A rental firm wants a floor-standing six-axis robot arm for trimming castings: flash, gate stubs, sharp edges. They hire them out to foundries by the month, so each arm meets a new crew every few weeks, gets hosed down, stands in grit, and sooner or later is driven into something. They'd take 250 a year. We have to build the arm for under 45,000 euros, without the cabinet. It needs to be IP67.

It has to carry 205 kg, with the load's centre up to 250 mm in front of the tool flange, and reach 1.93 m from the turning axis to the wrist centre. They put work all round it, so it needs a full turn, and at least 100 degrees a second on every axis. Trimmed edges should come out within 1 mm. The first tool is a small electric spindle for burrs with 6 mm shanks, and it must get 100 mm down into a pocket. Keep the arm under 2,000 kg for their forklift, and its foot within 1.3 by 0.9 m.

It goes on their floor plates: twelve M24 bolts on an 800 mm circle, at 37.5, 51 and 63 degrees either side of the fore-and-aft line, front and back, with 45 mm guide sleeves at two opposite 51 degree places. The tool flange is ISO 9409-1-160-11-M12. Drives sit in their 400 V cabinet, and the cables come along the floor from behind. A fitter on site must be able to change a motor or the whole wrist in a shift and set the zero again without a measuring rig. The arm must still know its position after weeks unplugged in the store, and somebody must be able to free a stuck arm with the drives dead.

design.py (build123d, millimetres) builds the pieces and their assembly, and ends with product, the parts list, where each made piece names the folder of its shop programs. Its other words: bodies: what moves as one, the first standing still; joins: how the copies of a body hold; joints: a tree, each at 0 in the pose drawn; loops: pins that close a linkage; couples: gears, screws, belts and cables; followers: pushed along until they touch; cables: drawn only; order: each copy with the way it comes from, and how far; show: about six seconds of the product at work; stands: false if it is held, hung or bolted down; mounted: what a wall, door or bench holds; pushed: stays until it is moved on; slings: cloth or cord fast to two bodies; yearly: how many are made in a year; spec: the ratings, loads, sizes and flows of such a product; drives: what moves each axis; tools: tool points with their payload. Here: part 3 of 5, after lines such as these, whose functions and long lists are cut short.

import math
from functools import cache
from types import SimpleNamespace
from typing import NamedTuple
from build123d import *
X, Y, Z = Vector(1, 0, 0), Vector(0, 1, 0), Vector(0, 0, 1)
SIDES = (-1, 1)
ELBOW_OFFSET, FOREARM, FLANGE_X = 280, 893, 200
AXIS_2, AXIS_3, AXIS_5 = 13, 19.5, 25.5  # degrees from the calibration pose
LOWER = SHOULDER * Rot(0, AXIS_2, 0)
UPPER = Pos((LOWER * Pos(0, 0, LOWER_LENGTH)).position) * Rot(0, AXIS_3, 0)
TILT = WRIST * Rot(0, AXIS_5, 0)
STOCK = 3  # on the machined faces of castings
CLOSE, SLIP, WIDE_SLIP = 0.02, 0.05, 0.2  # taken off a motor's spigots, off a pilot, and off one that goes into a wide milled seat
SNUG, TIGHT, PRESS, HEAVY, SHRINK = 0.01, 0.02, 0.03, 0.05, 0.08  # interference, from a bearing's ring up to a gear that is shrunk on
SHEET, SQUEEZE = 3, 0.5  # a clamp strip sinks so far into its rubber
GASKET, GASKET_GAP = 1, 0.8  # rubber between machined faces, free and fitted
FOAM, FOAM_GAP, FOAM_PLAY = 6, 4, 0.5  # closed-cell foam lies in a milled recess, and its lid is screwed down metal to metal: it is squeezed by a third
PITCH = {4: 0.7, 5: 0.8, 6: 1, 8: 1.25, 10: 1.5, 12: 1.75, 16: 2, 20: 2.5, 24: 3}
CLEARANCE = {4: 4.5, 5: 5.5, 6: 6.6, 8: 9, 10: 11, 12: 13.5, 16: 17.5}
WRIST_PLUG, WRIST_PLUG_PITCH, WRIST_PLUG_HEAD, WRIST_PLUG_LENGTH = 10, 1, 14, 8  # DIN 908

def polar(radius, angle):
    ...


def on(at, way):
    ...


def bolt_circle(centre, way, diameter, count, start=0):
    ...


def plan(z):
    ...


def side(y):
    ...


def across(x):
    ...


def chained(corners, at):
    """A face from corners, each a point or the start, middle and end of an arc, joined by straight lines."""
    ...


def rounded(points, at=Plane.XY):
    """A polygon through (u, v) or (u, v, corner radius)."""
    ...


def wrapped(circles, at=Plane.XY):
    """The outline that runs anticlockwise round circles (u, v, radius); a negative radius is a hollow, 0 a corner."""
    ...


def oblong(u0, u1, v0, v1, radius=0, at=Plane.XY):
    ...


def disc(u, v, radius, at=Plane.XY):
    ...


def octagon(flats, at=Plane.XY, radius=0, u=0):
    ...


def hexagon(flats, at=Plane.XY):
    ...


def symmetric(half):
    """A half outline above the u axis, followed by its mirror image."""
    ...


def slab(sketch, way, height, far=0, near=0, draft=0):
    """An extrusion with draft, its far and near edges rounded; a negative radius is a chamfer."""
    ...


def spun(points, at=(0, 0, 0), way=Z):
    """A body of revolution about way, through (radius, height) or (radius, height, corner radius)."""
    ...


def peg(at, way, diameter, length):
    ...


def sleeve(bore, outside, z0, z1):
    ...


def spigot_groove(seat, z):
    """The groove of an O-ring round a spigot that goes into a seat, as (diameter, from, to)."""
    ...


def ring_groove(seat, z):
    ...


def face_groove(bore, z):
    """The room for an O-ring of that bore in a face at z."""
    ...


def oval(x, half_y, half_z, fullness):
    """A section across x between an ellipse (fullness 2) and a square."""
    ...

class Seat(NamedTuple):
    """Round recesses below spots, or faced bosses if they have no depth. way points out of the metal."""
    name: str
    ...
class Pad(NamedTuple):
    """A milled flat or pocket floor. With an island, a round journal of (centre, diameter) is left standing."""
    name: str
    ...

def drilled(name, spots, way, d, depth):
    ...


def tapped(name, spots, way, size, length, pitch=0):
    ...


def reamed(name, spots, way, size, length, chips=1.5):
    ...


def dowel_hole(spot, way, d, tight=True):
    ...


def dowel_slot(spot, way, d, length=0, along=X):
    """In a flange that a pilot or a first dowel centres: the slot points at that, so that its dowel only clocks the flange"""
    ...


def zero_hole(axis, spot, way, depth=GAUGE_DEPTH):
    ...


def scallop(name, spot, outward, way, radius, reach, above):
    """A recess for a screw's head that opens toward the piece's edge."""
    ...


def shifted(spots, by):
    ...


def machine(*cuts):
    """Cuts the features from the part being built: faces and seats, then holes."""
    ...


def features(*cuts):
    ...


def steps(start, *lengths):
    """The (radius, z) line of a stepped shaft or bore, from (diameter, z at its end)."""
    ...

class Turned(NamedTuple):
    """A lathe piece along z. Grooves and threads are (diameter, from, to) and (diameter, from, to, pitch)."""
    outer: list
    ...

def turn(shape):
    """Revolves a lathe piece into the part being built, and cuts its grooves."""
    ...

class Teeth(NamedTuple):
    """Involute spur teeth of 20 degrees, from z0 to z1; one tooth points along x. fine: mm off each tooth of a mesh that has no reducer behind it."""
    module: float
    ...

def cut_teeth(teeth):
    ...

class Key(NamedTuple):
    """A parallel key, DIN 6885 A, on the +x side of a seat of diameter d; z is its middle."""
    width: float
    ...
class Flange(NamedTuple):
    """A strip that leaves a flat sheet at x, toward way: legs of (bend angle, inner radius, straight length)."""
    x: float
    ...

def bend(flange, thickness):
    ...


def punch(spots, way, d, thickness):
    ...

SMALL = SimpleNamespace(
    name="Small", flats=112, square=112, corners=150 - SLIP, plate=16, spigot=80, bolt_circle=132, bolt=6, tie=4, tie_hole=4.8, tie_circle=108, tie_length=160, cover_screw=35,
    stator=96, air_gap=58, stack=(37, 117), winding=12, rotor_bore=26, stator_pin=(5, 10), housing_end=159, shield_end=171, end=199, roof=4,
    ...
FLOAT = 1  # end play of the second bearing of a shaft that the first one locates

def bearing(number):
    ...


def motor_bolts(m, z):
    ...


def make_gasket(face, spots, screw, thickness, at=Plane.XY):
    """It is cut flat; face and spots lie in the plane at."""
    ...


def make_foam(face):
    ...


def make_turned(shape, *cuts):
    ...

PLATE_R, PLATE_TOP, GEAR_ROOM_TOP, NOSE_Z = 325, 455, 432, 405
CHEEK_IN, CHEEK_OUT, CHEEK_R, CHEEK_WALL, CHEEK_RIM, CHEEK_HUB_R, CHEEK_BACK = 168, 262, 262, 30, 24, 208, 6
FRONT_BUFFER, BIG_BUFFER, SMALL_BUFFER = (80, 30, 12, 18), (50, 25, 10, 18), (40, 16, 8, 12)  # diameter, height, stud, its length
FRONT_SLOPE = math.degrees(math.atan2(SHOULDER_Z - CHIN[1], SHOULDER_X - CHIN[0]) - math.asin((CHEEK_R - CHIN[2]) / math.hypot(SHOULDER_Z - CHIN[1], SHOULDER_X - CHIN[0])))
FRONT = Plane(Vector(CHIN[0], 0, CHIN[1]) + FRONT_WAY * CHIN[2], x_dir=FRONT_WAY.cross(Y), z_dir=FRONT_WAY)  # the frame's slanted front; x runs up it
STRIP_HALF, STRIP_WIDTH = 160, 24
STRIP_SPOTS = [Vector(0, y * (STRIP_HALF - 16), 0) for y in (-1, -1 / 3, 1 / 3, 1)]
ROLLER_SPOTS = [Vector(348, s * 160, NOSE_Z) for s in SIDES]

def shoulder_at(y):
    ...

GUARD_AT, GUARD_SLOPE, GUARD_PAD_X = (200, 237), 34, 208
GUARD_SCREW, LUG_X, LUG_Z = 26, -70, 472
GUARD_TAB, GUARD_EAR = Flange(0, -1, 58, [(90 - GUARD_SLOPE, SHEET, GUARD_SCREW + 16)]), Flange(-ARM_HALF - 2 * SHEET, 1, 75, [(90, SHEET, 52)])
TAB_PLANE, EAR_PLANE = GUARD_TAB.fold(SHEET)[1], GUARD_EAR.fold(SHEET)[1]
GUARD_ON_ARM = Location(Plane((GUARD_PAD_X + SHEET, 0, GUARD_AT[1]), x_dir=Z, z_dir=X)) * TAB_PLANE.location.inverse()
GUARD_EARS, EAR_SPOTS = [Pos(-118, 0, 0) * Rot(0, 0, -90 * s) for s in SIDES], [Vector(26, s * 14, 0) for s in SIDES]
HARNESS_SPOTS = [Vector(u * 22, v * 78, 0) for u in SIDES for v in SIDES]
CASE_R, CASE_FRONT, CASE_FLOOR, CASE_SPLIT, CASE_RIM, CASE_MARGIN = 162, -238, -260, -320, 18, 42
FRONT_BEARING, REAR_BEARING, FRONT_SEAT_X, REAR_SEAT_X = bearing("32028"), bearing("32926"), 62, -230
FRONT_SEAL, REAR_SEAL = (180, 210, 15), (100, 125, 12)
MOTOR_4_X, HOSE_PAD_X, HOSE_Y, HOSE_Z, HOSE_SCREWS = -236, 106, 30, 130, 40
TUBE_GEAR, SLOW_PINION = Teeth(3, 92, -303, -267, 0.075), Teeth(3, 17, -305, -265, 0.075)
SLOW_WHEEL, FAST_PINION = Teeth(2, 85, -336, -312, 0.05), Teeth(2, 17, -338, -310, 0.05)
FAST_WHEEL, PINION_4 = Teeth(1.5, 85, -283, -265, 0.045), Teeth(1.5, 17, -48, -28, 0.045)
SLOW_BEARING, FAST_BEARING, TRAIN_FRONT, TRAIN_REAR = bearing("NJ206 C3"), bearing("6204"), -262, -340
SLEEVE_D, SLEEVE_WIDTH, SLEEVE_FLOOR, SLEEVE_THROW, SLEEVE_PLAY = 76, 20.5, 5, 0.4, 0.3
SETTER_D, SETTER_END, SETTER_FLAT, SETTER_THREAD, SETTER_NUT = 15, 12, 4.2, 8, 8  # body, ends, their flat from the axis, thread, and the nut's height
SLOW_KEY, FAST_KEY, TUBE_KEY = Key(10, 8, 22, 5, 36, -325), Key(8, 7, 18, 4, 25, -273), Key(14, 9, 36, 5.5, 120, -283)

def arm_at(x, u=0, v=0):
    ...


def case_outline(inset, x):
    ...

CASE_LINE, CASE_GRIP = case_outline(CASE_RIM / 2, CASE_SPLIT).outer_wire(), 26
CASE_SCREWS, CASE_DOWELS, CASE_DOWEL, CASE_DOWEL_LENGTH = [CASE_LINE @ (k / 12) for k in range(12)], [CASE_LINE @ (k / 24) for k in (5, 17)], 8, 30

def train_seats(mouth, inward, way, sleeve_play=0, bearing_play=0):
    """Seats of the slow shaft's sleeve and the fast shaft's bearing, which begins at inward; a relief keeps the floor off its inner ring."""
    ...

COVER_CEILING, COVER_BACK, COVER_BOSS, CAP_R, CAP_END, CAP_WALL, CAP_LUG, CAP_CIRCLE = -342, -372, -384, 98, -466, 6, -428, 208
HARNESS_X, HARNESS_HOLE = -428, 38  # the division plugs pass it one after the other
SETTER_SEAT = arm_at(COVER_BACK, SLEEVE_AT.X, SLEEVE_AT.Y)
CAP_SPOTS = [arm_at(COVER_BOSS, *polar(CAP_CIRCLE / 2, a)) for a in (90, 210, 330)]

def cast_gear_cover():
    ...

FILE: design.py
GEAR_COVER_CUTS = features(
    Pad("joint face", case_outline(-CASE_MARGIN, CASE_SPLIT), X), *train_seats(COVER_CEILING, TRAIN_REAR, X, bearing_play=FLOAT),
    Seat("nut seat", [SETTER_SEAT], -X, 22), drilled("spindle hole", [SETTER_SEAT], -X, CLEARANCE[SETTER_THREAD], COVER_CEILING - SLEEVE_WIDTH - SETTER_SEAT.X + 1),
    Seat("seal seat", [arm_at(COVER_CEILING)], X, REAR_SEAL[1], REAR_SEAL[2], True),
    *[scallop(f"scallop {k + 1}", p - X * CASE_GRIP, (CASE_LINE % (k / 12)).cross(X), -X, 8, 10, CASE_SPLIT - CASE_GRIP - COVER_BACK + 1) for k, p in enumerate(CASE_SCREWS)],
    drilled("screw holes", shifted(CASE_SCREWS, X * -CASE_GRIP), -X, CLEARANCE[8], CASE_GRIP + 1), reamed("dowel hole", CASE_DOWELS[:1], X, CASE_DOWEL + CLOSE, CASE_DOWEL_LENGTH / 2 + 1),
    dowel_slot(CASE_DOWELS[1], X, CASE_DOWEL, CASE_DOWEL_LENGTH, CASE_DOWELS[1] - CASE_DOWELS[0]),
    tapped("cap threads", CAP_SPOTS, -X, 8, COVER_CEILING - COVER_BOSS + 3))


def make_gear_cover():
    with BuildPart() as part:
        add(cast_gear_cover())
        machine(*GEAR_COVER_CUTS.values())
    return part.part


SLEEVE_BLANK, SLEEVE_MOUTH = Turned(steps(0, (SLEEVE_D - CLOSE, SLEEVE_WIDTH))), [Vector(-SLEEVE_THROW, 0, SLEEVE_WIDTH)]
SLEEVE_CUTS = features(
    Seat("relief", SLEEVE_MOUTH, Z, SLOW_BEARING.relief, SLEEVE_WIDTH - SLEEVE_FLOOR), Seat("bearing seat", SLEEVE_MOUTH, Z, SLOW_BEARING.seat, SLOW_BEARING.width - (CASE_FLOOR - TRAIN_FRONT), True),
    Pad("spindle hole", oblong(-(SETTER_END + SLIP) / 2, SETTER_FLAT + SLIP / 2, -(SETTER_END + SLIP) / 2, (SETTER_END + SLIP) / 2, 2, plan(-0.5)), Z, SLEEVE_FLOOR + 1.5))  # the spindle fits it one way only
# z is the housing's x. One long cut makes the flat of both ends, so the sleeves' throws stand alike.
SETTER_REAR, SETTER_FRONT, SETTER_TAIL = COVER_CEILING - SLEEVE_WIDTH + 0.5, CASE_FLOOR + SLEEVE_WIDTH - 0.5, COVER_BACK - SETTER_NUT - 3
SETTER = Turned(steps(SETTER_TAIL - 6, (6.4, SETTER_TAIL), (SETTER_THREAD, SETTER_REAR), (SETTER_END, SETTER_REAR + SLEEVE_FLOOR - 0.5), (SETTER_D, SETTER_FRONT - SLEEVE_FLOOR), (SETTER_END, SETTER_FRONT)),
                threads=[(SETTER_THREAD, SETTER_TAIL, SETTER_REAR - 4, PITCH[SETTER_THREAD])])
SETTER_CUTS = features(Pad("flat", oblong(-8, 8, SETTER_REAR - 2, SETTER_FRONT + 2, at=across(SETTER_FLAT)), X, SETTER_D / 2 - SETTER_FLAT + 1),
                       *[Pad(f"spanner flat {k + 1}", oblong(min(s * 2.5, s * 16), max(s * 2.5, s * 16), -10, 10, at=plan(SETTER_TAIL - 0.5)), -Z, 6.5) for k, s in enumerate(SIDES)])


def make_eccentric_sleeve():
    return make_turned(SLEEVE_BLANK, *SLEEVE_CUTS.values())


def make_setting_spindle():
    return make_turned(SETTER, *SETTER_CUTS.values())


@cache
def cast_rear_cap():
    face = COVER_BOSS + STOCK
    with BuildPart() as casting:
        add(slab(disc(0, ELBOW_OFFSET, CAP_R, across(face)), -X, face - CAP_END, far=18, draft=3))
        for p in CAP_SPOTS:
            add(slab(wrapped([(p.Y, p.Z, 12), (p.Y * 0.8, ELBOW_OFFSET + (p.Z - ELBOW_OFFSET) * 0.8, 20)], across(face)), -X, face - CAP_LUG, far=3, draft=2))
        add(slab(disc(0, ELBOW_OFFSET, CAP_R - CAP_WALL, across(face)), -X, face - CAP_END - CAP_WALL, far=12, draft=3), mode=Mode.SUBTRACT)
    return casting.part


REAR_CAP_CUTS = features(Seat("joint face", [arm_at(COVER_BOSS)], X, CAP_CIRCLE + 30),
                         drilled("screw holes", shifted(CAP_SPOTS, X * (CAP_LUG - COVER_BOSS)), -X, CLEARANCE[8], COVER_BOSS - CAP_LUG + 1),
                         drilled("harness hole", [arm_at(HARNESS_X, 0, -CAP_R)], -Z, HARNESS_HOLE, 16))


def make_rear_cap():
    with BuildPart() as part:
        add(cast_rear_cap())
        machine(*REAR_CAP_CUTS.values())
    return part.part


SLOW_SHAFT = Turned(steps(TRAIN_REAR - SLOW_BEARING.width, (SLOW_BEARING.journal, TRAIN_REAR), (SLOW_KEY.d + HEAVY, SLOW_WHEEL.z1), (42, SLOW_PINION.z0), (SLOW_PINION.tip_d, SLOW_PINION.z1),
                          (SLOW_BEARING.shoulder, TRAIN_FRONT), (SLOW_BEARING.journal, TRAIN_FRONT + SLOW_BEARING.width)), edge=0.3)
SLOW_BORE = drilled("way for the setting spindle", [Z * (TRAIN_FRONT + SLOW_BEARING.width)], Z, SETTER_D + 2, TRAIN_FRONT - TRAIN_REAR + 2 * SLOW_BEARING.width + 1)
FAST_SHAFT = Turned(steps(TRAIN_REAR - FAST_BEARING.width, (FAST_BEARING.journal, TRAIN_REAR), (FAST_BEARING.shoulder, FAST_PINION.z0), (FAST_PINION.tip_d, FAST_PINION.z1), (28.5, FAST_WHEEL.z0),
                          (FAST_KEY.d + PRESS, TRAIN_FRONT), (FAST_BEARING.journal, TRAIN_FRONT + FAST_BEARING.width)), edge=0.3)


def wheel_shape(teeth, bore):
    return Turned(steps(teeth.z0, (teeth.tip_d, teeth.z1)), steps(teeth.z0, (bore, teeth.z1)), edge=0.3)


# A ring between the tube's shoulder and the rear cone sets the bearings' preload; it is ground to a trial fit, before the gear goes on.
# The gear is shrunk on, and once it is cold the nut clamps gear, cone and ring solid. Shrink fit and key share the torque.
PRELOAD_WIDTH = 5
PRELOAD_RING = Turned(steps(0, (REAR_BEARING.shoulder + 2, PRELOAD_WIDTH)), steps(0, (REAR_BEARING.bore + 0.2, PRELOAD_WIDTH)), edge=0.3)
GEAR_PULLER = tapped("puller threads", bolt_circle(Z * TUBE_GEAR.z0, -Z, 190, 3, 60), -Z, 12, 20)
TUBE_NUT_X = SLOW_PINION.z0
TUBE_WHEEL = Turned(steps(TUBE_NUT_X, (150, TUBE_GEAR.z0), (TUBE_GEAR.tip_d, TUBE_GEAR.z1), (REAR_BEARING.shoulder + 4, REAR_SEAT_X - REAR_BEARING.width)),
                    steps(TUBE_NUT_X, (TUBE_KEY.d, REAR_SEAT_X - REAR_BEARING.width)), edge=0.3)


def make_layshaft(shape, teeth, key, *holes):
    with BuildPart() as part:
        turn(shape)
        cut_teeth(teeth)
        machine(key.bed(), *holes)
    return part.part


def make_preload_ring():
    return make_turned(PRELOAD_RING)


def make_wheel(shape, teeth, key=None, *cuts):
    with BuildPart() as part:
        turn(shape)
        cut_teeth(teeth)
        machine(*cuts)
        if key:
            extrude(oblong(0, key.top, -key.width / 2, key.width / 2, at=plan(key.z)), 40, both=True, mode=Mode.SUBTRACT)
    return part.part


def make_key(key):
    with BuildPart() as part:
        extrude(key.bed().face, key.height)
    return part.part


# ---------------------------------------------------------------- arm tube: z is the housing's x
WRIST_JOINT, TUBE_FLANGE, TUBE_FLANGE_R, TUBE_PILOT, WRIST_CIRCLE, WRIST_SCREWS = 380, 20, 110, 150, 200, 16
TUBE_END, TUBE_BORE, TUBE_THREAD, CONE_X, CONE_R = -372, 72, 110, 138, (102, 82)
FRONT_SHOULDER = FRONT_SEAT_X + FRONT_BEARING.width
TUBE_SEATS = Turned(steps(TUBE_END, (REAR_SEAL[0], TUBE_NUT_X - 23), (TUBE_THREAD, TUBE_NUT_X + 3), (TUBE_KEY.d + SHRINK, REAR_SEAT_X - REAR_BEARING.width + 2), (REAR_BEARING.bore + TIGHT, REAR_SEAT_X + PRELOAD_WIDTH),
                          (FRONT_BEARING.bore - 3, FRONT_SEAT_X - 2), (FRONT_BEARING.bore + TIGHT, FRONT_SHOULDER), (FRONT_BEARING.shoulder + 4, FRONT_SHOULDER + 4), (FRONT_SEAL[0], CONE_X), (2 * CONE_R[0], CONE_X + 8)), edge=1,
                    grooves=[(TUBE_THREAD - 3, TUBE_NUT_X - 1, TUBE_NUT_X + 3)], threads=[(TUBE_THREAD, TUBE_NUT_X - 23, TUBE_NUT_X - 1, 2)])
# The neck stays 15 to 18 under the screws' axes for 80 behind their heads: room for an angle nutrunner with its bit straight in the socket.
TUBE_CONE = [(CONE_R[0], CONE_X + 8), (CONE_R[1] + 3, 270), (CONE_R[1], WRIST_JOINT - TUBE_FLANGE - 12), (CONE_R[1], WRIST_JOINT - TUBE_FLANGE)]
TUBE_HEAD = Turned(steps(WRIST_JOINT - TUBE_FLANGE, (2 * TUBE_FLANGE_R, WRIST_JOINT), (TUBE_PILOT - WIDE_SLIP, WRIST_JOINT + 6)), edge=1)
TUBE_ROOM = [(TUBE_BORE / 2, TUBE_END), (TUBE_BORE / 2, REAR_SEAT_X), (50, REAR_SEAT_X + 50), (50, FRONT_SHOULDER), (80, CONE_X + 35), (64, WRIST_JOINT - 40), (64, WRIST_JOINT + 6)]
TUBE_CUTS = features(TUBE_KEY.bed(), drilled("screw holes", bolt_circle(Z * WRIST_JOINT, Z, WRIST_CIRCLE, WRIST_SCREWS, 180 / WRIST_SCREWS), Z, CLEARANCE[10], TUBE_FLANGE + 1),
                     dowel_hole(Vector(WRIST_CIRCLE / 2, 0, WRIST_JOINT), Z, 8, False), zero_hole(4, Vector(0, CONE_R[0] - 1.5, CONE_X + 22), Y))


def make_arm_tube():
    with BuildPart() as part:
        revolve(rounded(TUBE_SEATS.lines()[0][:-2] + TUBE_CONE + TUBE_HEAD.outer[:1] + TUBE_HEAD.lines()[0][2:] + TUBE_ROOM[::-1], Plane.XZ), Axis.Z)
        add([sleeve(d, d + 8, z0, z1) for d, z0, z1 in TUBE_SEATS.grooves], mode=Mode.SUBTRACT)
        machine(*TUBE_CUTS.values())
    return part.part


# ---------------------------------------------------------------- wrist: x forward from the wrist centre
WRIST_BACK = WRIST_JOINT - FOREARM
WRIST_ROWS = [(WRIST_BACK - STOCK, 111, 111, 2), (-470, 111, 111, 2), (-420, 114, 113, 2.2), (-370, 120, 118, 2.6), (-320, 126, 122, 3.2), (-270, 129, 123, 3.7), (-220, 130, 122, 4), (-175, 130, 120, 4)]  # x, half width, half height, fullness
WRIST_WALL, WRIST_R, WRIST_FACE, WRIST_GAP, HUB_GAP, ROOT_X, WRIST_PAD = 12, 120, 140, 110, 87, -182, 122
SIDE_COVER_HEIGHT, SIDE_COVER_RIM, SIDE_COVER_ROOM, SIDE_SCREW_INSET, SIDE_SCREW_GRIP, EMBLEM_R = 36, 19, 27, 8.5, 12, 74
SIDE_PLUGS = [(-246, 56), (-143, -70)]
REDUCER_5_Y, REDUCER_5_FLANGE, REDUCER_5_BODY, REDUCER_5_CIRCLE, REDUCER_5_RATIO = -116, 207, 182, 196, 81
REDUCER_5_BACK, REDUCER_5_SCREWS = -146, 24
CLIP_AT, CLIP_FOOT, CLIP_Z, LOOP_Y = Vector(-150, WRIST_FACE, 34), 6, 16, 156  # the clip and the plane of motor 6's cable loop
HUB_FACE, HUB_PILOT, HUB_CIRCLE, HUB_BOLTS, TRUNNION_CIRCLE = 82, 44, 96, 12, 56
WHEEL_5, IDLER, PINION_5, PINION_5_NECK = Teeth(2, 65, -164, -148), Teeth(2, 80, -163, -147), Teeth(2, 30, -46, -28), 19  # z is the wrist's y, but for the pinion the motor's own z
IDLER_X, IDLER_SHANK = -WHEEL_5.pitch_r - IDLER.pitch_r, 18
MOTOR_5_X, MOTOR_5_Y = IDLER_X - IDLER.pitch_r - PINION_5.pitch_r, -118
WRIST_AXIS = on((0, 0, 0), Y)
MOTOR_5 = Location(Plane((MOTOR_5_X, MOTOR_5_Y, 0), x_dir=Z, z_dir=Y))
IDLER_BEARING, TRUNNION_BEARING, TRUNNION_SEAT, TRUNNION_SEAL, KEY_5 = bearing("3204 C3"), bearing("6015-2RS"), 104, (75, 100, 10), Key(6, 6, 14, 3.5, 20, -156)
SIDE_CIRCLES = [(0, 0, WRIST_R), (-235, 46, 70), (-288, 0, 60), (-235, -46, 70)]
SIDE_RIM = [(*circle, a) for circle, angles in zip(SIDE_CIRCLES, ((-90, -28, 28, 90), (105,), (180,), (255,))) for a in angles] + [(-115, 0, 118, s * 90) for s in SIDES]  # x, z, radius, angle
SIDE_SCREWS = [(x + polar(r - SIDE_SCREW_INSET, a)[0], z + polar(r - SIDE_SCREW_INSET, a)[1]) for x, z, r, a in SIDE_RIM]
NOSE_R, LAND_X, LAND_HALF = 106, 128, 42  # the tilt housing's nose, and a flat land above and below it
# At 121 degrees a land meets two buffers squarely, 6 degrees before the tool's flange would reach the fork's root. The drive's 3000 N m put 12 kN on each
WRIST_STOPS = [Rot(0, -s * 121, 0) * on((LAND_X, 0, s * (NOSE_R + SMALL_BUFFER[1])), -Z * s) for s in SIDES]
WRIST_STOP_Y = LAND_HALF - SMALL_BUFFER[0] / 2 + 1
# The wrist is wired before it goes on the tube: the cables of motors 5 and 6 end in sockets on a plate behind its joint
DIVISION_X, DIVISION_SHEET, DIVISION_SPOTS = WRIST_BACK + 26, 6, [Y * (s * 58) for s in SIDES]
DIVISION_AT, DIVISION_SOCKETS = Location(Plane(X * DIVISION_X, x_dir=-Y, z_dir=-X)), {5: Y * -20, 6: Y * 20}
HYBRID_THREAD, HYBRID_PITCH, HYBRID_BACK, HYBRID_NOSE, HYBRID_D, HYBRID_END = 25, 1.5, 8, 22, 26, 38


def side_outline(inset, y):
    return wrapped([(x, z, r - inset) for x, z, r in SIDE_CIRCLES], side(y))


def fork_outline(inset):
    return rounded(symmetric([(150, 160), (ROOT_X - 58 - inset, 160), (ROOT_X - inset, 70, 40)]), side(0))


@cache
def cast_wrist_housing():
    with BuildPart() as room:
        loft([oval(x, y - WRIST_WALL, z - WRIST_WALL, n) for x, y, z, n in WRIST_ROWS[1:]])
        extrude(fork_outline(WRIST_WALL), WRIST_FACE, both=True, mode=Mode.SUBTRACT)
        extrude(oblong(-345, 0, -WRIST_FACE, -76), WRIST_R + 10, both=True, mode=Mode.SUBTRACT)
        add(peg(X * (WRIST_BACK - 10), X, TUBE_PILOT - 2 * STOCK, 70))
        extrude(octagon(SMALL.flats + 4, side(0), u=MOTOR_5_X), WRIST_FACE + 10, both=True)
    with BuildPart() as casting:
        loft([oval(*row) for row in WRIST_ROWS])
        add(slab(side_outline(0, -WRIST_FACE - STOCK), Y, 2 * (WRIST_FACE + STOCK)))
        add(slab(wrapped([(-405, 4, 36), (-320, 4, 44)], side(-WRIST_PAD)), Y, 2 * WRIST_PAD, far=6, near=6))
        extrude(fork_outline(0), WRIST_GAP, both=True, mode=Mode.SUBTRACT)
        add([spun([(0, HUB_GAP), (WRIST_R - 4, HUB_GAP, 4), (WRIST_R - 1, WRIST_GAP + 1), (0, WRIST_GAP + 1)], way=Y * s) for s in SIDES])
        add(slab(disc(MOTOR_5_X, 0, SMALL.corners / 2 + WRIST_WALL, side(-WRIST_GAP - 1)), Y, 21, far=4))  # the wall round the motor's seat, in the fork's root
        add([stop * slab(oblong(-21, 21, -LAND_HALF - 2, LAND_HALF + 2, 6), -Z, 34, draft=-4) for stop in WRIST_STOPS])
        add(room.part, mode=Mode.SUBTRACT)
        add([DIVISION_AT * slab(wrapped([(p.X, p.Y, 9), (p.X, p.Y * 1.45, 16)]), -Z, 18, far=3) for p in DIVISION_SPOTS])
        add([peg(Y * (s * 80), Y * s, d - 2 * STOCK, 70) for s, d in ((-1, REDUCER_5_BODY), (1, TRUNNION_SEAL[1]))], mode=Mode.SUBTRACT)
        add(peg(Y * (REDUCER_5_Y - STOCK), -Y, REDUCER_5_FLANGE - 2 * STOCK, 40), mode=Mode.SUBTRACT)
    return casting.part


WRIST_CLAMPING, BLANK_DEPTH = [(-128, -78), (-128, 78)], 8  # holes for the fixture, shut afterwards by set screws
WRIST_HOUSING_CUTS = features(
    Seat("tube face", [X * WRIST_BACK], -X, 226), Seat("tube pilot", [X * WRIST_BACK], -X, TUBE_PILOT, 8, True),
    *[Pad(f"{name} cover face", side_outline(-2, s * WRIST_FACE), Y * s) for s, name in ((-1, "right"), (1, "left"))],
    Seat("reducer recess", [Y * -WRIST_FACE], -Y, REDUCER_5_FLANGE + 1, WRIST_FACE + REDUCER_5_Y), Seat("reducer seat", [Y * REDUCER_5_Y], -Y, REDUCER_5_BODY, -REDUCER_5_Y - HUB_GAP + 1, True),
    Seat("motor seat", [Vector(MOTOR_5_X, -WRIST_FACE, 0)], -Y, SMALL.corners + SLIP, WRIST_FACE + MOTOR_5_Y + SMALL.plate, True),
    Seat("bearing seat", [Y * WRIST_FACE], Y, TRUNNION_BEARING.seat, WRIST_FACE - TRUNNION_SEAT, True), Seat("seal seat", [Y * TRUNNION_SEAT], Y, TRUNNION_SEAL[1], TRUNNION_SEAT - HUB_GAP + 1, True),
    reamed("idler pin", [Vector(IDLER_X, -WRIST_FACE, 0)], -Y, IDLER_SHANK, 19),
    tapped("tube threads", bolt_circle(X * WRIST_BACK, -X, WRIST_CIRCLE, WRIST_SCREWS, 180 / WRIST_SCREWS), -X, 10, 23),
    tapped("reducer threads", bolt_circle(Y * REDUCER_5_Y, -Y, REDUCER_5_CIRCLE, REDUCER_5_SCREWS, 180 / REDUCER_5_SCREWS), -Y, 6, 15),
    tapped("clip thread", [CLIP_AT], Y, 6, 14), dowel_hole(Vector(WRIST_BACK, WRIST_CIRCLE / 2, 0), -X, 8), zero_hole(5, Vector(0, HUB_GAP + 12, WRIST_R - 2.5), Z),
    tapped("motor threads", [(MOTOR_5 * Pos(p)).position for p in motor_bolts(SMALL, SMALL.plate)], -Y, SMALL.bolt, 16),
    *[tapped(f"{name} cover threads", [Vector(x, s * WRIST_FACE, z) for x, z in SIDE_SCREWS], Y * s, 6, 15) for s, name in ((-1, "right"), (1, "left"))],
    *[tapped(f"{name} buffer threads", [stop.position + Y * (s * WRIST_STOP_Y) for s in SIDES], stop.z_axis.direction, SMALL_BUFFER[2], SMALL_BUFFER[3] + 2) for name, stop in zip(("lower", "upper"), WRIST_STOPS)],
    tapped("division plate threads", [(DIVISION_AT * Pos(p)).position for p in DIVISION_SPOTS], -X, 6, 12),
    *[cut for s, name in ((-1, "right"), (1, "left")) for cut in (
        drilled(f"{name} clamping seats", [Vector(x, s * WRIST_FACE, z) for x, z in WRIST_CLAMPING], Y * s, 14, 5),
        tapped(f"{name} clamping threads", [Vector(x, s * WRIST_FACE, z) for x, z in WRIST_CLAMPING], Y * s, 8, WRIST_FACE - WRIST_GAP + 3),
        tapped(f"{name} equipment threads", [Vector(x, s * WRIST_PAD, 4) for x in (-410, -376)], Y * s, 8, 26))])


def make_wrist_housing():
    with BuildPart() as part:
        add(cast_wrist_housing())
        machine(*WRIST_HOUSING_CUTS.values())
    return part.part


DIVISION_THREADS = tapped("socket threads", shifted(DIVISION_SOCKETS.values(), Z * DIVISION_SHEET), Z, HYBRID_THREAD, DIVISION_SHEET + 3, HYBRID_PITCH)


def division_blank():
    with BuildPart() as blank:
        extrude(wrapped([(0, DIVISION_SPOTS[0].Y, 8), *[(0, p.Y, 21) for p in DIVISION_SOCKETS.values()], (0, DIVISION_SPOTS[1].Y, 8), *[(0, p.Y, 21) for p in DIVISION_SOCKETS.values()][::-1]]), DIVISION_SHEET)
        punch(DIVISION_SPOTS, -Z, CLEARANCE[6], DIVISION_SHEET)
    return blank.part


def make_division_plate():
    with BuildPart() as part:
        add(division_blank())
        machine(DIVISION_THREADS)
    return part.part


def make_division_socket():
    with BuildPart() as part:
        turn(Turned(steps(-HYBRID_BACK, (HYBRID_THREAD, 0), (HYBRID_NOSE + TIGHT, 9))))
        extrude(hexagon(HYBRID_THREAD + 2), 3)
    return part.part


def make_division_plug():
    """It is pushed over the socket's nose; its keys, contacts and latch are not drawn"""
    with BuildPart() as part:
        turn(Turned(steps(3.5, (HYBRID_D, HYBRID_END))))
        add(peg(Z * 0, Z, HYBRID_NOSE, 9), mode=Mode.SUBTRACT)
    return part.part

@cache
def cast_wrist_cover():
    """It lies as on the right side; the left one is turned over."""
    face = STOCK - WRIST_FACE
    with BuildPart() as casting:
        add(slab(side_outline(-0.1, face), -Y, SIDE_COVER_HEIGHT + STOCK, far=27, draft=2))
        add(slab(disc(0, 0, EMBLEM_R, side(1 - WRIST_FACE - SIDE_COVER_HEIGHT)), -Y, 3.5, far=1.5, draft=10))
        add(slab(side_outline(SIDE_COVER_RIM, face), -Y, SIDE_COVER_ROOM + STOCK, far=4, draft=2), mode=Mode.SUBTRACT)
    return casting.part


SIDE_PLUG_SPOTS = [Vector(x, 1.6 - WRIST_FACE - SIDE_COVER_HEIGHT, z) for x, z in SIDE_PLUGS]
SIDE_SCREW_SPOTS = [Vector(x, -WRIST_FACE - SIDE_SCREW_GRIP, z) for x, z in SIDE_SCREWS]
WRIST_COVER_CUTS = features(
    Pad("joint face", side_outline(-2, -WRIST_FACE), Y), Seat("plug seats", SIDE_PLUG_SPOTS, -Y, 30),
    *[scallop(f"scallop {k + 1}", p, Rot(0, -rim[3], 0).x_axis.direction, -Y, 6.5, 8, SIDE_COVER_HEIGHT - SIDE_SCREW_GRIP) for k, (p, rim) in enumerate(zip(SIDE_SCREW_SPOTS, SIDE_RIM))],
    drilled("screw holes", SIDE_SCREW_SPOTS, -Y, CLEARANCE[6], SIDE_SCREW_GRIP + 1), tapped("plug threads", SIDE_PLUG_SPOTS, -Y, WRIST_PLUG, 11, WRIST_PLUG_PITCH))


def make_wrist_cover():
    with BuildPart() as part:
        add(cast_wrist_cover())
        machine(*WRIST_COVER_CUTS.values())
    return part.part


def make_wrist_gasket():
    return make_gasket(side_outline(0, 0) - side_outline(SIDE_COVER_RIM, 0), [Vector(x, 0, z) for x, z in SIDE_SCREWS], 6, GASKET, side(0))


# Axis 5 reducer and its gears; z is the wrist's y.
HUB_GRIP, HUB_SEAL, REDUCER_5_SEAL_Y = 31, 112, -106


def make_reducer_5_case():
    back = REDUCER_5_BACK + 1
    with BuildPart() as part:
        turn(Turned(steps(back, (REDUCER_5_BODY, REDUCER_5_Y - 12), (REDUCER_5_FLANGE, REDUCER_5_Y), (REDUCER_5_BODY - SLIP, -HUB_GAP - 1)), steps(back, (152, -128), (142, -104), (152, -HUB_GAP - 1))))
        add(ring_groove(REDUCER_5_BODY, REDUCER_5_SEAL_Y), mode=Mode.SUBTRACT)
        punch(bolt_circle(Z * REDUCER_5_Y, Z, REDUCER_5_CIRCLE, REDUCER_5_SCREWS, 180 / REDUCER_5_SCREWS), Z, CLEARANCE[6], 12)
    return part.part


def make_reducer_5_output():
    back = REDUCER_5_BACK
    with BuildPart() as part:
        turn(Turned(steps(back, (151.9, -128.05), (141.9, -103.95), (151.9, -HUB_GAP - 1), (130, -HUB_FACE), (HUB_PILOT - SLIP, 4 - HUB_FACE))))
        add([peg(Z * back, Z, 24.1, REDUCER_5_Y + 18 - back), sleeve(20, 30.1, REDUCER_5_Y - 6.05, REDUCER_5_Y + 4.05), face_groove(HUB_SEAL, -HUB_FACE)], mode=Mode.SUBTRACT)
        spots = bolt_circle(Z * back, -Z, HUB_CIRCLE, HUB_BOLTS, 180 / HUB_BOLTS)
        punch(spots, -Z, CLEARANCE[10], -HUB_FACE - back)
        add([peg(p, Z, 18, -HUB_FACE - back - HUB_GRIP) for p in spots], mode=Mode.SUBTRACT)
        machine(dowel_slot(Vector(HUB_CIRCLE / 2, 0, -HUB_FACE), Z, 6))
    return part.part


INPUT_5 = Turned(steps(WHEEL_5.z0 - 1, (KEY_5.d + PRESS, WHEEL_5.z1), (24, REDUCER_5_Y - 6), (30, REDUCER_5_Y + 4), (24, REDUCER_5_Y + 16)), edge=0.3)
INPUT_5_THREAD = tapped("centre thread", [Z * (WHEEL_5.z0 - 1)], -Z, 6, 16)  # DIN 332-D; a stud in it draws the wheel on, so that no bearing takes that force
# Spur teeth give no thrust; the bearing goes into the idler with retaining compound, which is not drawn
IDLER_WHEEL = Turned(steps(IDLER.z0, (IDLER.tip_d, IDLER.z1)), steps(IDLER.z0, (IDLER_BEARING.outside - SNUG, IDLER.z1)), edge=0.3)
IDLER_SHIM, IDLER_HEAD = (20.1, 28, 2), 2.5
IDLER_Y = -WRIST_FACE - IDLER_SHIM[2] - IDLER_BEARING.width
IDLER_PIN = Turned(steps(IDLER_Y - IDLER_HEAD, (IDLER_BEARING.shoulder, IDLER_Y), (IDLER_BEARING.bore + SNUG, -WRIST_FACE - 0.5), (IDLER_SHANK + HEAVY, 18 - WRIST_FACE)), edge=0.3)
IDLER_PULLER = tapped("puller thread", [Z * (IDLER_Y - IDLER_HEAD)], -Z, 8, 12)
OIL_PLATE_LENGTH, BONDED_WASHER = 10, (6.7, 10, 1)  # the plate shuts the motor's seat against the oil under the cover
OIL_PLATE = Turned(steps(-OIL_PLATE_LENGTH, (SMALL.corners, 0)), steps(-OIL_PLATE_LENGTH, (SMALL.spigot, 0)), grooves=[spigot_groove(SMALL.corners + SLIP, -OIL_PLATE_LENGTH / 2)])
OIL_PLATE_HOLES = drilled("screw holes", motor_bolts(SMALL, 0), Z, CLEARANCE[SMALL.bolt], OIL_PLATE_LENGTH + 1)
TRUNNION_BORE, TRUNNION_TOP = 34, TRUNNION_SEAT + FLOAT + TRUNNION_BEARING.width + 6
TRUNNION = Turned(steps(HUB_FACE - 4, (HUB_PILOT - SLIP, HUB_FACE), (TRUNNION_BEARING.journal, TRUNNION_TOP - 6), (TRUNNION_BEARING.shoulder, TRUNNION_TOP)), steps(HUB_FACE - 4, (TRUNNION_BORE, TRUNNION_TOP)), edge=1)
TRUNNION_HOLES = drilled("screw holes", bolt_circle(Z * TRUNNION_TOP, Z, TRUNNION_CIRCLE, 4, 45), Z, CLEARANCE[8], TRUNNION_TOP - HUB_FACE + 1)


def make_idler_pin():
    return make_turned(IDLER_PIN, IDLER_PULLER)


def make_oil_plate():
    return make_turned(OIL_PLATE, OIL_PLATE_HOLES)


def make_trunnion():
    return make_turned(TRUNNION, TRUNNION_HOLES)


# ---------------------------------------------------------------- tilt housing and axis 6: x toward the flange
TILT_BACK, TILT_HALF, TILT_HIGH, NOSE_X, NOSE_END, NOSE_BORE, FIN_TOP = -130, 79, 71, 124, 150, 150, 97
MOTOR_6_X, REDUCER_6_CIRCLE, REDUCER_6_FLANGE, REDUCER_6_RATIO, DISC_X, DISC_CIRCLE, DISC_SCREWS, DISC_PILOT = 84, 180, 10, 121, 172, 72, 10, 44
# Grease goes in by the rear plug, through the reducer, and out by the front one. Both ports lie between its two O-rings
REDUCER_6_SEALS, GREASE_WAY = (MOTOR_6_X + 11, NOSE_END - 7), 4
GREASE_PORTS = {name: (X * x, Vector(0, *polar(1, angle)), r) for name, x, angle, r in (("inlet", 102, 60, NOSE_R - 4), ("outlet", 135, 120, NOSE_R))}  # place, way, the nose's radius there
HUB_SOCKET_Y, TILT_RECESS = HUB_FACE - 5, 7
DISC_DOWEL = Vector(*polar(53, 180 / DISC_SCREWS), DISC_X)
FLANGE_D, FLANGE_CIRCLE, FLANGE_PILOT, FLANGE_RECESS, FLANGE_DOWEL = 200, 160, 100, 8, 12  # ISO 9409-1-160-11-M12
TILT_AXIS = on((0, 0, 0), X)
MOTOR_6 = Location(Plane(X * MOTOR_6_X, x_dir=-Z, z_dir=-X))
TILT_LID_SPOTS = [Vector(y, z, 0) for y in (-70, 70) for z in (-54, 54)]


def tilt_outline(at=Plane.XY):
    return oblong(-TILT_HALF, TILT_HALF, -TILT_HIGH, TILT_HIGH, 24, at)


def motor_room(grow, at=Plane.XY):
    """Motor 6 passes it with its flange, so that it is changed through the lid."""
    half = SMALL.square / 2 + 2 + grow
    return oblong(-half, half, -half, half, 10 + grow, at)


@cache
def cast_tilt_housing():
    with BuildPart() as casting:
        add(spun([(0, 25), (66, 25), (NOSE_R - 5, 80, 40), (NOSE_R - 3, NOSE_X + 2), (0, NOSE_X + 2)], way=X))
        extrude(oblong(0, NOSE_END, -HUB_GAP + 2.5, HUB_GAP - 2.5), NOSE_R, both=True, mode=Mode.INTERSECT)
        add(spun([(0, NOSE_X), (NOSE_R, NOSE_X, 5), (NOSE_R, NOSE_END + STOCK), (0, NOSE_END + STOCK)], way=X))
        add(slab(oblong(2 * LAND_X - NOSE_END + 1, NOSE_END - 1, -LAND_HALF - 1, LAND_HALF + 1, 8, plan(-NOSE_R - 0.2)), Z, 2 * NOSE_R + 0.4, far=1, near=1))
        extrude(tilt_outline(across(TILT_BACK - STOCK)), 80 - TILT_BACK + STOCK)
        add(peg(Y * (-HUB_FACE - STOCK), Y, 124, 2 * (HUB_FACE + STOCK)))
        add(slab(rounded(symmetric([(-112, 60), (-100, FIN_TOP, 10), (90, FIN_TOP)]), side(-8)), Y, 16, far=2, near=2))
        extrude(motor_room(0, across(MOTOR_6_X + 2)), TILT_BACK - NOSE_END, mode=Mode.SUBTRACT)
        add(peg(X * (MOTOR_6_X - 2 + STOCK), X, NOSE_BORE - 2 * STOCK, 100), mode=Mode.SUBTRACT)
        extrude(oblong(TILT_BACK + 12, 16, -14, 14, 6, side(HUB_SOCKET_Y - HYBRID_BACK)), 20, dir=-Y, mode=Mode.SUBTRACT)  # cable way
    return casting.part


TILT_HOUSING_CUTS = features(
    Seat("nose face", [X * NOSE_END], X, 2 * NOSE_R + 4), Seat("reducer seat", [X * NOSE_END], X, NOSE_BORE, NOSE_END - MOTOR_6_X + 2, True),
    Pad("lid face", oblong(-TILT_HALF - 2, TILT_HALF + 2, -TILT_HIGH - 2, TILT_HIGH + 2, 24, across(TILT_BACK)), -X), Pad("gasket recess", motor_room(TILT_RECESS, across(TILT_BACK + FOAM_GAP)), -X, FOAM_GAP + 1),
    *[cut for s, name in ((-1, "right"), (1, "left")) for cut in (Seat(f"{name} hub face", [Y * (s * HUB_FACE)], Y * s, 132), Seat(f"{name} hub pilot", [Y * (s * HUB_FACE)], Y * s, HUB_PILOT, HUB_FACE - HUB_SOCKET_Y, True))],
    drilled("lifting holes", [Vector(x, -8, z) for x in (-85, 10) for z in (-85, 85)], -Y, 9, 17),
    drilled("clamping holes", [Vector(NOSE_END, s * (NOSE_R - 12), 0) for s in SIDES], X, 7, NOSE_END - NOSE_X + 1),
    tapped("axis 5 threads", bolt_circle(Y * -HUB_FACE, -Y, HUB_CIRCLE, HUB_BOLTS, 180 / HUB_BOLTS), -Y, 10, 16.5),
    tapped("trunnion threads", bolt_circle(Y * HUB_FACE, Y, TRUNNION_CIRCLE, 4, 45), Y, 8, 15),
    tapped("socket thread", [Y * HUB_SOCKET_Y], Y, HYBRID_THREAD, HYBRID_BACK + 3, HYBRID_PITCH),
    *[cut for name, (at, way, r) in GREASE_PORTS.items() for cut in (
        tapped(f"grease {name}", [at + way * r], way, WRIST_PLUG, WRIST_PLUG_LENGTH + 3, WRIST_PLUG_PITCH), drilled(f"grease {name} way", [at + way * r], way, GREASE_WAY, r - NOSE_BORE / 2 + 1))],
    tapped("reducer threads", bolt_circle(X * NOSE_END, X, REDUCER_6_CIRCLE, 12, 15), X, 8, 17),
    dowel_hole(Vector(HUB_CIRCLE / 2, -HUB_FACE, 0), -Y, 6), zero_hole(5, Z * FIN_TOP, Z), zero_hole(6, Vector(NOSE_END - 8, 0, NOSE_R), Z),
    tapped("lid threads", [across(TILT_BACK).from_local_coords(p) for p in TILT_LID_SPOTS], -X, 6, 12))


def make_tilt_housing():
    with BuildPart() as part:
        add(cast_tilt_housing())
        machine(*TILT_HOUSING_CUTS.values())
    return part.part


def make_tilt_lid():
    with BuildPart() as part:
        extrude(tilt_outline(), SHEET)
        punch(TILT_LID_SPOTS, -Z, CLEARANCE[6], SHEET)
    return part.part


def make_tilt_gasket():
    return make_foam(motor_room(TILT_RECESS - FOAM_PLAY) - motor_room(-2))


CASE_6_THREADS = tapped("motor screws", motor_bolts(SMALL, MOTOR_6_X), -Z, SMALL.bolt, 12)


def make_reducer_6_case():
    """The motor is screwed to its back; the motor's spigot and O-ring shut its grease in."""
    with BuildPart() as part:
        turn(Turned(steps(MOTOR_6_X, (NOSE_BORE - SLIP, NOSE_END), (2 * NOSE_R - 6, NOSE_END + REDUCER_6_FLANGE), (162, DISC_X - 2)),
                    steps(MOTOR_6_X, (SMALL.spigot, 109), (124, 132), (114, 146), (124, DISC_X - 2))))
        add([ring_groove(NOSE_BORE, x) for x in REDUCER_6_SEALS], mode=Mode.SUBTRACT)
        add([TILT_AXIS.inverse() * peg(at, way, GREASE_WAY, r) for at, way, r in GREASE_PORTS.values()], mode=Mode.SUBTRACT)
        punch(bolt_circle(Z * NOSE_END, -Z, REDUCER_6_CIRCLE, 12, 15), -Z, CLEARANCE[8], REDUCER_6_FLANGE)
        machine(CASE_6_THREADS)
    return part.part


OUTPUT_6_THREADS = tapped("disc screws", bolt_circle(Z * DISC_X, Z, DISC_CIRCLE, DISC_SCREWS), Z, 10, 19)


def make_reducer_6_output():
    with BuildPart() as part:
        turn(Turned(steps(110, (123.9, 131.95), (113.9, 146.05), (123.9, DISC_X), (DISC_PILOT - SLIP, DISC_X + 3))))
        add(peg(Z * 109, Z, 20, 33), mode=Mode.SUBTRACT)
        machine(OUTPUT_6_THREADS, dowel_slot(DISC_DOWEL, Z, 8, along=DISC_DOWEL - Z * DISC_X))
    return part.part


DISC_GRIP = 9
TURNING_DISC = Turned(steps(DISC_X, (164, DISC_X + 7), (FLANGE_D, FLANGE_X)), steps(DISC_X, (DISC_PILOT, FLANGE_X - FLANGE_RECESS), (FLANGE_PILOT, FLANGE_X)), edge=1)
FLANGE_SPOTS = bolt_circle(Z * FLANGE_X, Z, FLANGE_CIRCLE, 12, 90)
TURNING_DISC_CUTS = features(
    Seat("screw counterbores", shifted(OUTPUT_6_THREADS.spots, Z * (FLANGE_X - FLANGE_RECESS - DISC_X)), Z, 18, FLANGE_X - FLANGE_RECESS - DISC_X - DISC_GRIP),
    drilled("screw holes", shifted(OUTPUT_6_THREADS.spots, Z * DISC_GRIP), Z, CLEARANCE[10], DISC_GRIP + 1),
    tapped("tool threads", FLANGE_SPOTS[1:], Z, 12, FLANGE_X - DISC_X + 4), reamed("dowel hole", FLANGE_SPOTS[:1], Z, FLANGE_DOWEL, 13),
    dowel_hole(DISC_DOWEL, -Z, 8), zero_hole(6, Vector(0, FLANGE_D / 2, FLANGE_X - 10), Y))


def make_turning_disc():
    return make_turned(TURNING_DISC, *TURNING_DISC_CUTS.values())


# ---------------------------------------------------------------- chip guard, curtain, apron and hose bracket
GUARD_HALF, GUARD_BACK, GUARD_FRONT, LIP_LENGTH, RUBBER = 165, -300, 22, 45, 4
GUARD_LIP = Flange(GUARD_FRONT, 1, GUARD_HALF, [(GUARD_SLOPE + AXIS_2 - 90, SHEET, LIP_LENGTH)])
LIP_PLANE, GUARD = GUARD_LIP.fold(SHEET)[1], LOWER * GUARD_ON_ARM
TAB_SPOTS = [Vector(GUARD_SCREW, s * 40, 0) for s in (-1, 0, 1)]
CURTAIN_START, CURTAIN_SCREW_X = 4, 26
BAND, BAND_HALF = 1, 200
LIP = GUARD * LIP_PLANE.location
CURTAIN = LIP * Pos(0, 0, BAND)
CURTAIN_FALL = Flange(LIP_LENGTH, 1, GUARD_HALF, [(12, 150, 110), (-15, 300, 200), (5, 600, 170)])
# The apron is the band of a spring roller under the frame's chin. It runs up the front and over the cheeks' rims, and is clamped to the guard's lip, so it is always taut:
# it pays out 250 as axis 2 leans back to its stop
ROLLER_X, ROLLER_R, ROLL_R, ROLL_STEP, ROLL_HALF_TURNS, ROLLER_FOOT, LIP_BEND = -72, 32, 25, 0.6, 5, 4, 10
APRON_TOP = (shoulder_at(0) - FRONT.origin).dot(FRONT.x_dir)
APRON_SPAN = FRONT.to_local_coords((LIP * Pos(LIP_LENGTH, 0, -LIP_BEND)).position) - Vector(APRON_TOP, 0, -CHEEK_R)
APRON_WRAP = math.degrees(math.atan2(APRON_SPAN.Z, APRON_SPAN.X) - math.asin((CHEEK_R - LIP_BEND) / APRON_SPAN.length))
APRON_RISE = Flange(APRON_TOP, 1, BAND_HALF, [(APRON_WRAP, CHEEK_R, math.sqrt(APRON_SPAN.length ** 2 - (CHEEK_R - LIP_BEND) ** 2)), (FRONT_SLOPE - 90 - APRON_WRAP, LIP_BEND, LIP_LENGTH - CURTAIN_START)])
APRON_ROLL = Flange(ROLLER_X, -1, BAND_HALF, [(-180, ROLL_R - k * ROLL_STEP, 0) for k in range(ROLL_HALF_TURNS)])
LIP_SPOTS = shifted(STRIP_SPOTS, X * CURTAIN_SCREW_X)
HOSE_D, HOSE_HOLE_X, EYE_D = 34, 34, 42
EYE_GROMMET = Turned(steps(-3, (EYE_D + 6, 0), (EYE_D + 1, SHEET), (EYE_D + 6, SHEET + 3)), steps(-3, (HOSE_D, SHEET + 3)), edge=1)
HOSE_ARM = Flange(18, 1, 35, [(90, SHEET, 62)])
HOSE_BRACKET = UPPER * Location(Plane((HOSE_PAD_X, HOSE_Y, HOSE_Z), x_dir=-Z, z_dir=X))
HOSE_SPOTS = [Y * (s * HOSE_SCREWS / 2) for s in SIDES]
HOSE_EYE = HOSE_ARM.fold(SHEET)[1]


def guard_outline():
    """The flat collar round the lower arm."""
    return rounded(symmetric([(GUARD_FRONT, GUARD_HALF), (GUARD_BACK, GUARD_HALF, 8), (GUARD_BACK, -GUARD_EAR.x, 4), (0, -GUARD_EAR.x, 10)]))


def ear_corners(at):
    """What is cut from an ear's leg to leave it half round."""
    half, height = GUARD_EAR.half, GUARD_EAR.legs[0][2]
    return chained([(Vector(6, -half), Vector(height - 1, 0), Vector(6, half)), *[(Vector(u, s * (half + 1)),) for u, s in ((6, 1), (height + 1, 1), (height + 1, -1), (6, -1))]], at)


def make_chip_guard():
    with BuildPart() as part:
        extrude(guard_outline(), SHEET)
        bend(GUARD_TAB, SHEET)
        bend(GUARD_LIP, SHEET)
        for ear in GUARD_EARS:
            leg = Plane(ear * EAR_PLANE.location)
            extrude(ear * GUARD_EAR.fold(SHEET)[0], GUARD_EAR.half, both=True)
            extrude(ear_corners(leg), SHEET + 1, both=True, mode=Mode.SUBTRACT)
            punch([leg.from_local_coords(p) for p in EAR_SPOTS], leg.z_dir, CLEARANCE[6], SHEET)
        punch([TAB_PLANE.from_local_coords(p) for p in TAB_SPOTS], TAB_PLANE.z_dir, CLEARANCE[8], SHEET)
        punch([LIP_PLANE.from_local_coords(p) for p in LIP_SPOTS], LIP_PLANE.z_dir, CLEARANCE[6], SHEET)
    return part.part


def flap_outline(start, fall):
    return oblong(start, fall.x, -fall.half, fall.half)


def make_curtain():
    with BuildPart() as part:
        extrude(flap_outline(CURTAIN_START, CURTAIN_FALL), RUBBER)
        bend(CURTAIN_FALL, RUBBER)
        punch(LIP_SPOTS, -Z, CLEARANCE[6], RUBBER)
    return part.part


def make_apron():
    lip = Plane(FRONT.location.inverse() * LIP)
    with BuildPart() as part:
        extrude(flap_outline(ROLLER_X, APRON_RISE), BAND)
        bend(APRON_RISE, BAND)
        bend(APRON_ROLL, BAND)
        punch([lip.from_local_coords(p) for p in LIP_SPOTS], -lip.z_dir, CLEARANCE[6], BAND)
    return part.part


def make_apron_roller():
    """Its drum and spring are drawn as one with the case"""
    centre = FRONT.from_local_coords((ROLLER_X, 0, -ROLL_R))
    along = lambda radius, half: peg(centre - Y * half, Y, 2 * radius, 2 * half)
    with BuildPart() as part:
        add(slab(disc(centre.X, centre.Z, ROLLER_R, side(-BAND_HALF - 10)), Y, 2 * BAND_HALF + 20, far=2, near=2))
        for p in ROLLER_SPOTS:
            foot = [(p.X - 10, NOSE_Z), (centre.X + 12, NOSE_Z), (centre.X + 12, centre.Z), (p.X + 20, centre.Z), (p.X + 11, NOSE_Z - ROLLER_FOOT, 3), (p.X - 10, NOSE_Z - ROLLER_FOOT)]
            extrude(rounded(foot, side(p.Y)), 12, both=True)
        add(along(ROLL_R + 3, BAND_HALF + 2), mode=Mode.SUBTRACT)
        extrude(oblong(ROLLER_X, 0, -BAND_HALF - 2, BAND_HALF + 2, at=FRONT.offset(-0.5)), BAND + 1, mode=Mode.SUBTRACT)
        add(along(ROLL_R - (ROLL_HALF_TURNS - 1) * ROLL_STEP, BAND_HALF + 3))
        punch(ROLLER_SPOTS, Z, CLEARANCE[6], ROLLER_FOOT)
    return part.part


def make_clamp_strip():
    with BuildPart() as part:
        extrude(oblong(-STRIP_WIDTH / 2, STRIP_WIDTH / 2, -STRIP_HALF, STRIP_HALF, 3), SHEET)
        punch(STRIP_SPOTS, -Z, CLEARANCE[6], SHEET)
    return part.part


def hose_bracket_outline():
    return rounded(symmetric([(HOSE_ARM.x, HOSE_ARM.half), (-14, HOSE_ARM.half, 5)]))


def make_hose_bracket():
    with BuildPart() as part:
        extrude(hose_bracket_outline(), SHEET)
        bend(HOSE_ARM, SHEET)
        punch(HOSE_SPOTS, -Z, CLEARANCE[6], SHEET)
        punch([HOSE_EYE.from_local_coords((HOSE_HOLE_X, 0))], HOSE_EYE.z_dir, EYE_D, SHEET)
    return part.part


def make_harness_plate():
    """It bridges the lower arm's window, and holds the end of the harness's loop."""
    with BuildPart() as part:
        extrude(oblong(-34, 34, -88, 88, 8), SHEET)
        punch(HARNESS_SPOTS, -Z, CLEARANCE[6], SHEET)
        punch([Z * 0], -Z, EYE_D, SHEET)
    return part.part


# ---------------------------------------------------------------- spindle and its holder: upright, from the wrist centre
ADAPTER_X, ADAPTER_GRIP, BRACKET_HALF, BRACKET_GRIP = 224, 11, 40, 18
PLATE_X, PLATE_Z, PLATE_HALF, PLATE_GRIP = (220, 242), (-341, -160), 48, 13
SPINDLE_X, SPINDLE_D, SPINDLE_Z, COLLET_Z, CUTTER_Z, CUTTER_SHANK = 281, 40, (-365, -160), -408, -524, 6
CUTTER_RPM = 6000  # the controller's limit with this burr, under half of the 13000 at which its long shank would whip
CLAMP_END, CLAMP_HALF, CLAMP_HEIGHT, CLAMP_Z, CLAMP_SLIT, CLAMP_SCREW_X = 340, 36, 45, (-205, -335), 3, 310
GUIDE_X, GUIDE_Y, GUIDE_D, GUIDE_LENGTH, SHOE_Z, SHOE = 327, 20, 10, 120, -372, 6
BOX_X, NOZZLE_Z = 251, -245
TOOL_WAY = TILT.x_axis.direction
ADAPTER = Turned(steps(FLANGE_X - 5, (FLANGE_PILOT - WIDE_SLIP, FLANGE_X), (FLANGE_D, ADAPTER_X)), edge=1)  # the pilot has play enough for the round dowel beside it
ADAPTER_SPOTS = [FLANGE_SPOTS[k] for k in (2, 3, 4, 8, 9, 10)]
BRACKET_SPOTS = [Vector(y, v, ADAPTER_X) for y in (-22, 22) for v in (-28, 18)]
ADAPTER_CUTS = features(
    Seat("flange counterbores", shifted(ADAPTER_SPOTS, Z * (ADAPTER_X - FLANGE_X)), Z, 20, ADAPTER_X - FLANGE_X - ADAPTER_GRIP),
    drilled("flange screw holes", shifted(ADAPTER_SPOTS, Z * ADAPTER_GRIP), Z, CLEARANCE[12], ADAPTER_GRIP + 1),
    Seat("bracket counterbores", shifted(BRACKET_SPOTS, Z * (FLANGE_X - 5 - ADAPTER_X)), -Z, 15, ADAPTER_X - FLANGE_X + 5 - BRACKET_GRIP),
    drilled("bracket screw holes", shifted(BRACKET_SPOTS, Z * -BRACKET_GRIP), -Z, CLEARANCE[8], BRACKET_GRIP + 1), reamed("dowel hole", FLANGE_SPOTS[:1], -Z, FLANGE_DOWEL - TIGHT, 13))
PLATE_SPOTS = [Vector(PLATE_X[0], s * 28, z) for s in SIDES for z in (-228, -268)]
CLAMP_SPOTS = [Vector(PLATE_X[1], s * 24, CLAMP_HEIGHT / 2) for s in SIDES]
PLATE_CLAMP_SPOTS = [p + Z * z for z in CLAMP_Z for p in CLAMP_SPOTS]


def make_tool_adapter():
    return make_turned(ADAPTER, *ADAPTER_CUTS.values())


def on_adapter(y, v):
    """A point of the adapter's face."""
    return TOOL_WAY * ADAPTER_X + Y * y + TOOL_WAY.cross(Y) * v


def bracket_outline(y):
    low, high = on_adapter(0, -95), on_adapter(0, 35)
    return rounded([(low.X, low.Z), (high.X, high.Z), (PLATE_X[0], high.Z - (PLATE_X[0] - high.X)), (PLATE_X[0], PLATE_Z[0]), (low.X + low.Z - PLATE_Z[0], PLATE_Z[0], 12)], side(y))


BRACKET_CUTS = features(tapped("adapter threads", [on_adapter(p.X, p.Y) for p in BRACKET_SPOTS], -TOOL_WAY, 8, 20), tapped("plate threads", PLATE_SPOTS, X, 8, 20))


def make_tool_bracket():
    with BuildPart() as part:
        extrude(bracket_outline(0), BRACKET_HALF, both=True)
        machine(*BRACKET_CUTS.values())
    return part.part


def tool_plate_outline(x):
    return oblong(-PLATE_HALF, PLATE_HALF, *PLATE_Z, 4, across(x))


TOOL_PLATE_CUTS = features(
    Seat("bracket counterbores", shifted(PLATE_SPOTS, X * (PLATE_X[1] - PLATE_X[0])), X, 15, PLATE_X[1] - PLATE_X[0] - PLATE_GRIP),
    drilled("bracket screw holes", shifted(PLATE_SPOTS, X * PLATE_GRIP), X, CLEARANCE[8], PLATE_GRIP + 1),
    Seat("clamp counterbores", shifted(PLATE_CLAMP_SPOTS, X * (PLATE_X[0] - PLATE_X[1])), -X, 12, PLATE_X[1] - PLATE_X[0] - PLATE_GRIP),
    drilled("clamp screw holes", shifted(PLATE_CLAMP_SPOTS, X * -PLATE_GRIP), -X, CLEARANCE[6], PLATE_GRIP + 1),
    tapped("nozzle thread", [Vector(sum(PLATE_X) / 2, -PLATE_HALF, NOZZLE_Z)], -Y, 6, 13))


def make_tool_plate():
    with BuildPart() as part:
        extrude(tool_plate_outline(PLATE_X[0]), PLATE_X[1] - PLATE_X[0])
        machine(*TOOL_PLATE_CUTS.values())
    return part.part


def clamp_outline(z):
    return rounded(symmetric([(CLAMP_END, CLAMP_HALF, 6), (PLATE_X[1], CLAMP_HALF, 1)]), plan(z))


CLAMP_CUTS = features(
    Seat("spindle bore", [Vector(SPINDLE_X, 0, CLAMP_HEIGHT)], Z, SPINDLE_D, CLAMP_HEIGHT + 1, True),
    reamed("guide holes", [Vector(GUIDE_X, s * GUIDE_Y, CLAMP_HEIGHT) for s in SIDES], Z, GUIDE_D - TIGHT, CLAMP_HEIGHT + 1),
    tapped("terminal box thread", [Vector(BOX_X, 0, CLAMP_HEIGHT)], Z, 6, 12), tapped("plate threads", CLAMP_SPOTS, -X, 6, 14),
    drilled("clamp screw hole", [Vector(CLAMP_SCREW_X, -CLAMP_HALF, CLAMP_HEIGHT / 2)], -Y, CLEARANCE[6], CLAMP_HALF - 1),
    tapped("clamp screw thread", [Vector(CLAMP_SCREW_X, CLAMP_HALF, CLAMP_HEIGHT / 2)], Y, 6, CLAMP_HALF + 1))


def make_spindle_clamp():
    with BuildPart() as part:
        extrude(clamp_outline(0), CLAMP_HEIGHT)
        extrude(oblong(SPINDLE_X, CLAMP_END + 1, -CLAMP_SLIT / 2, CLAMP_SLIT / 2), CLAMP_HEIGHT, mode=Mode.SUBTRACT)
        machine(*CLAMP_CUTS.values())
    return part.part


SHOE_HOLES = reamed("guide holes", [Vector(GUIDE_X, s * GUIDE_Y, SHOE) for s in SIDES], Z, GUIDE_D - TIGHT, SHOE + 1)


def shoe_blank():
    with BuildPart() as blank:
        extrude(oblong(234, CLAMP_END, -CLAMP_HALF, CLAMP_HALF, 10), SHOE)
        punch([X * SPINDLE_X], -Z, SPINDLE_D + 6, SHOE)
    return blank.part


def make_guard_shoe():
    with BuildPart() as part:
        add(shoe_blank())
        machine(SHOE_HOLES)
    return part.part


SPINDLE_BODY = Turned(steps(SPINDLE_Z[0], (SPINDLE_D, SPINDLE_Z[1])), steps(SPINDLE_Z[0], (16.1, -340.05), (26, -219.95), (0, SPINDLE_Z[1])))
SPINDLE_ROTOR = Turned(steps(COLLET_Z, (26, COLLET_Z + 24), (16, -340), (25, -220)), steps(COLLET_Z, (CUTTER_SHANK, COLLET_Z + 30), (0, -220)), edge=2)


def make_cutter():
    """A ball burr of solid carbide, for light deburring."""
    with BuildPart() as part:
        revolve(rounded([(0, CUTTER_Z), (7, CUTTER_Z, 6.5), (7, CUTTER_Z + 14, 3), (4, CUTTER_Z + 18), (6, CUTTER_Z + 22), (6, CUTTER_Z + 30), (CUTTER_SHANK / 2, CUTTER_Z + 33), (CUTTER_SHANK / 2, COLLET_Z + 28), (0, COLLET_Z + 28)], Plane.XZ), Axis.Z)
    return part.part


TERMINAL_BOX = Turned(steps(-10, (6, 0), (30, 34), (26, 42), (30, 88), (32, 104)), edge=1)


NOZZLE = on(TOOL_PLATE_CUTS["nozzle thread"].spots[0], -Y)
NOZZLE_TOP, NOZZLE_KINK, NOZZLE_TIP = Vector(30, 30, 7), Vector(30, -120, 7), 35

NOZZLE_AIM = ((NOZZLE.inverse() * Pos(SPINDLE_X, 0, CUTTER_Z + 7)).position - NOZZLE_KINK).normalized()
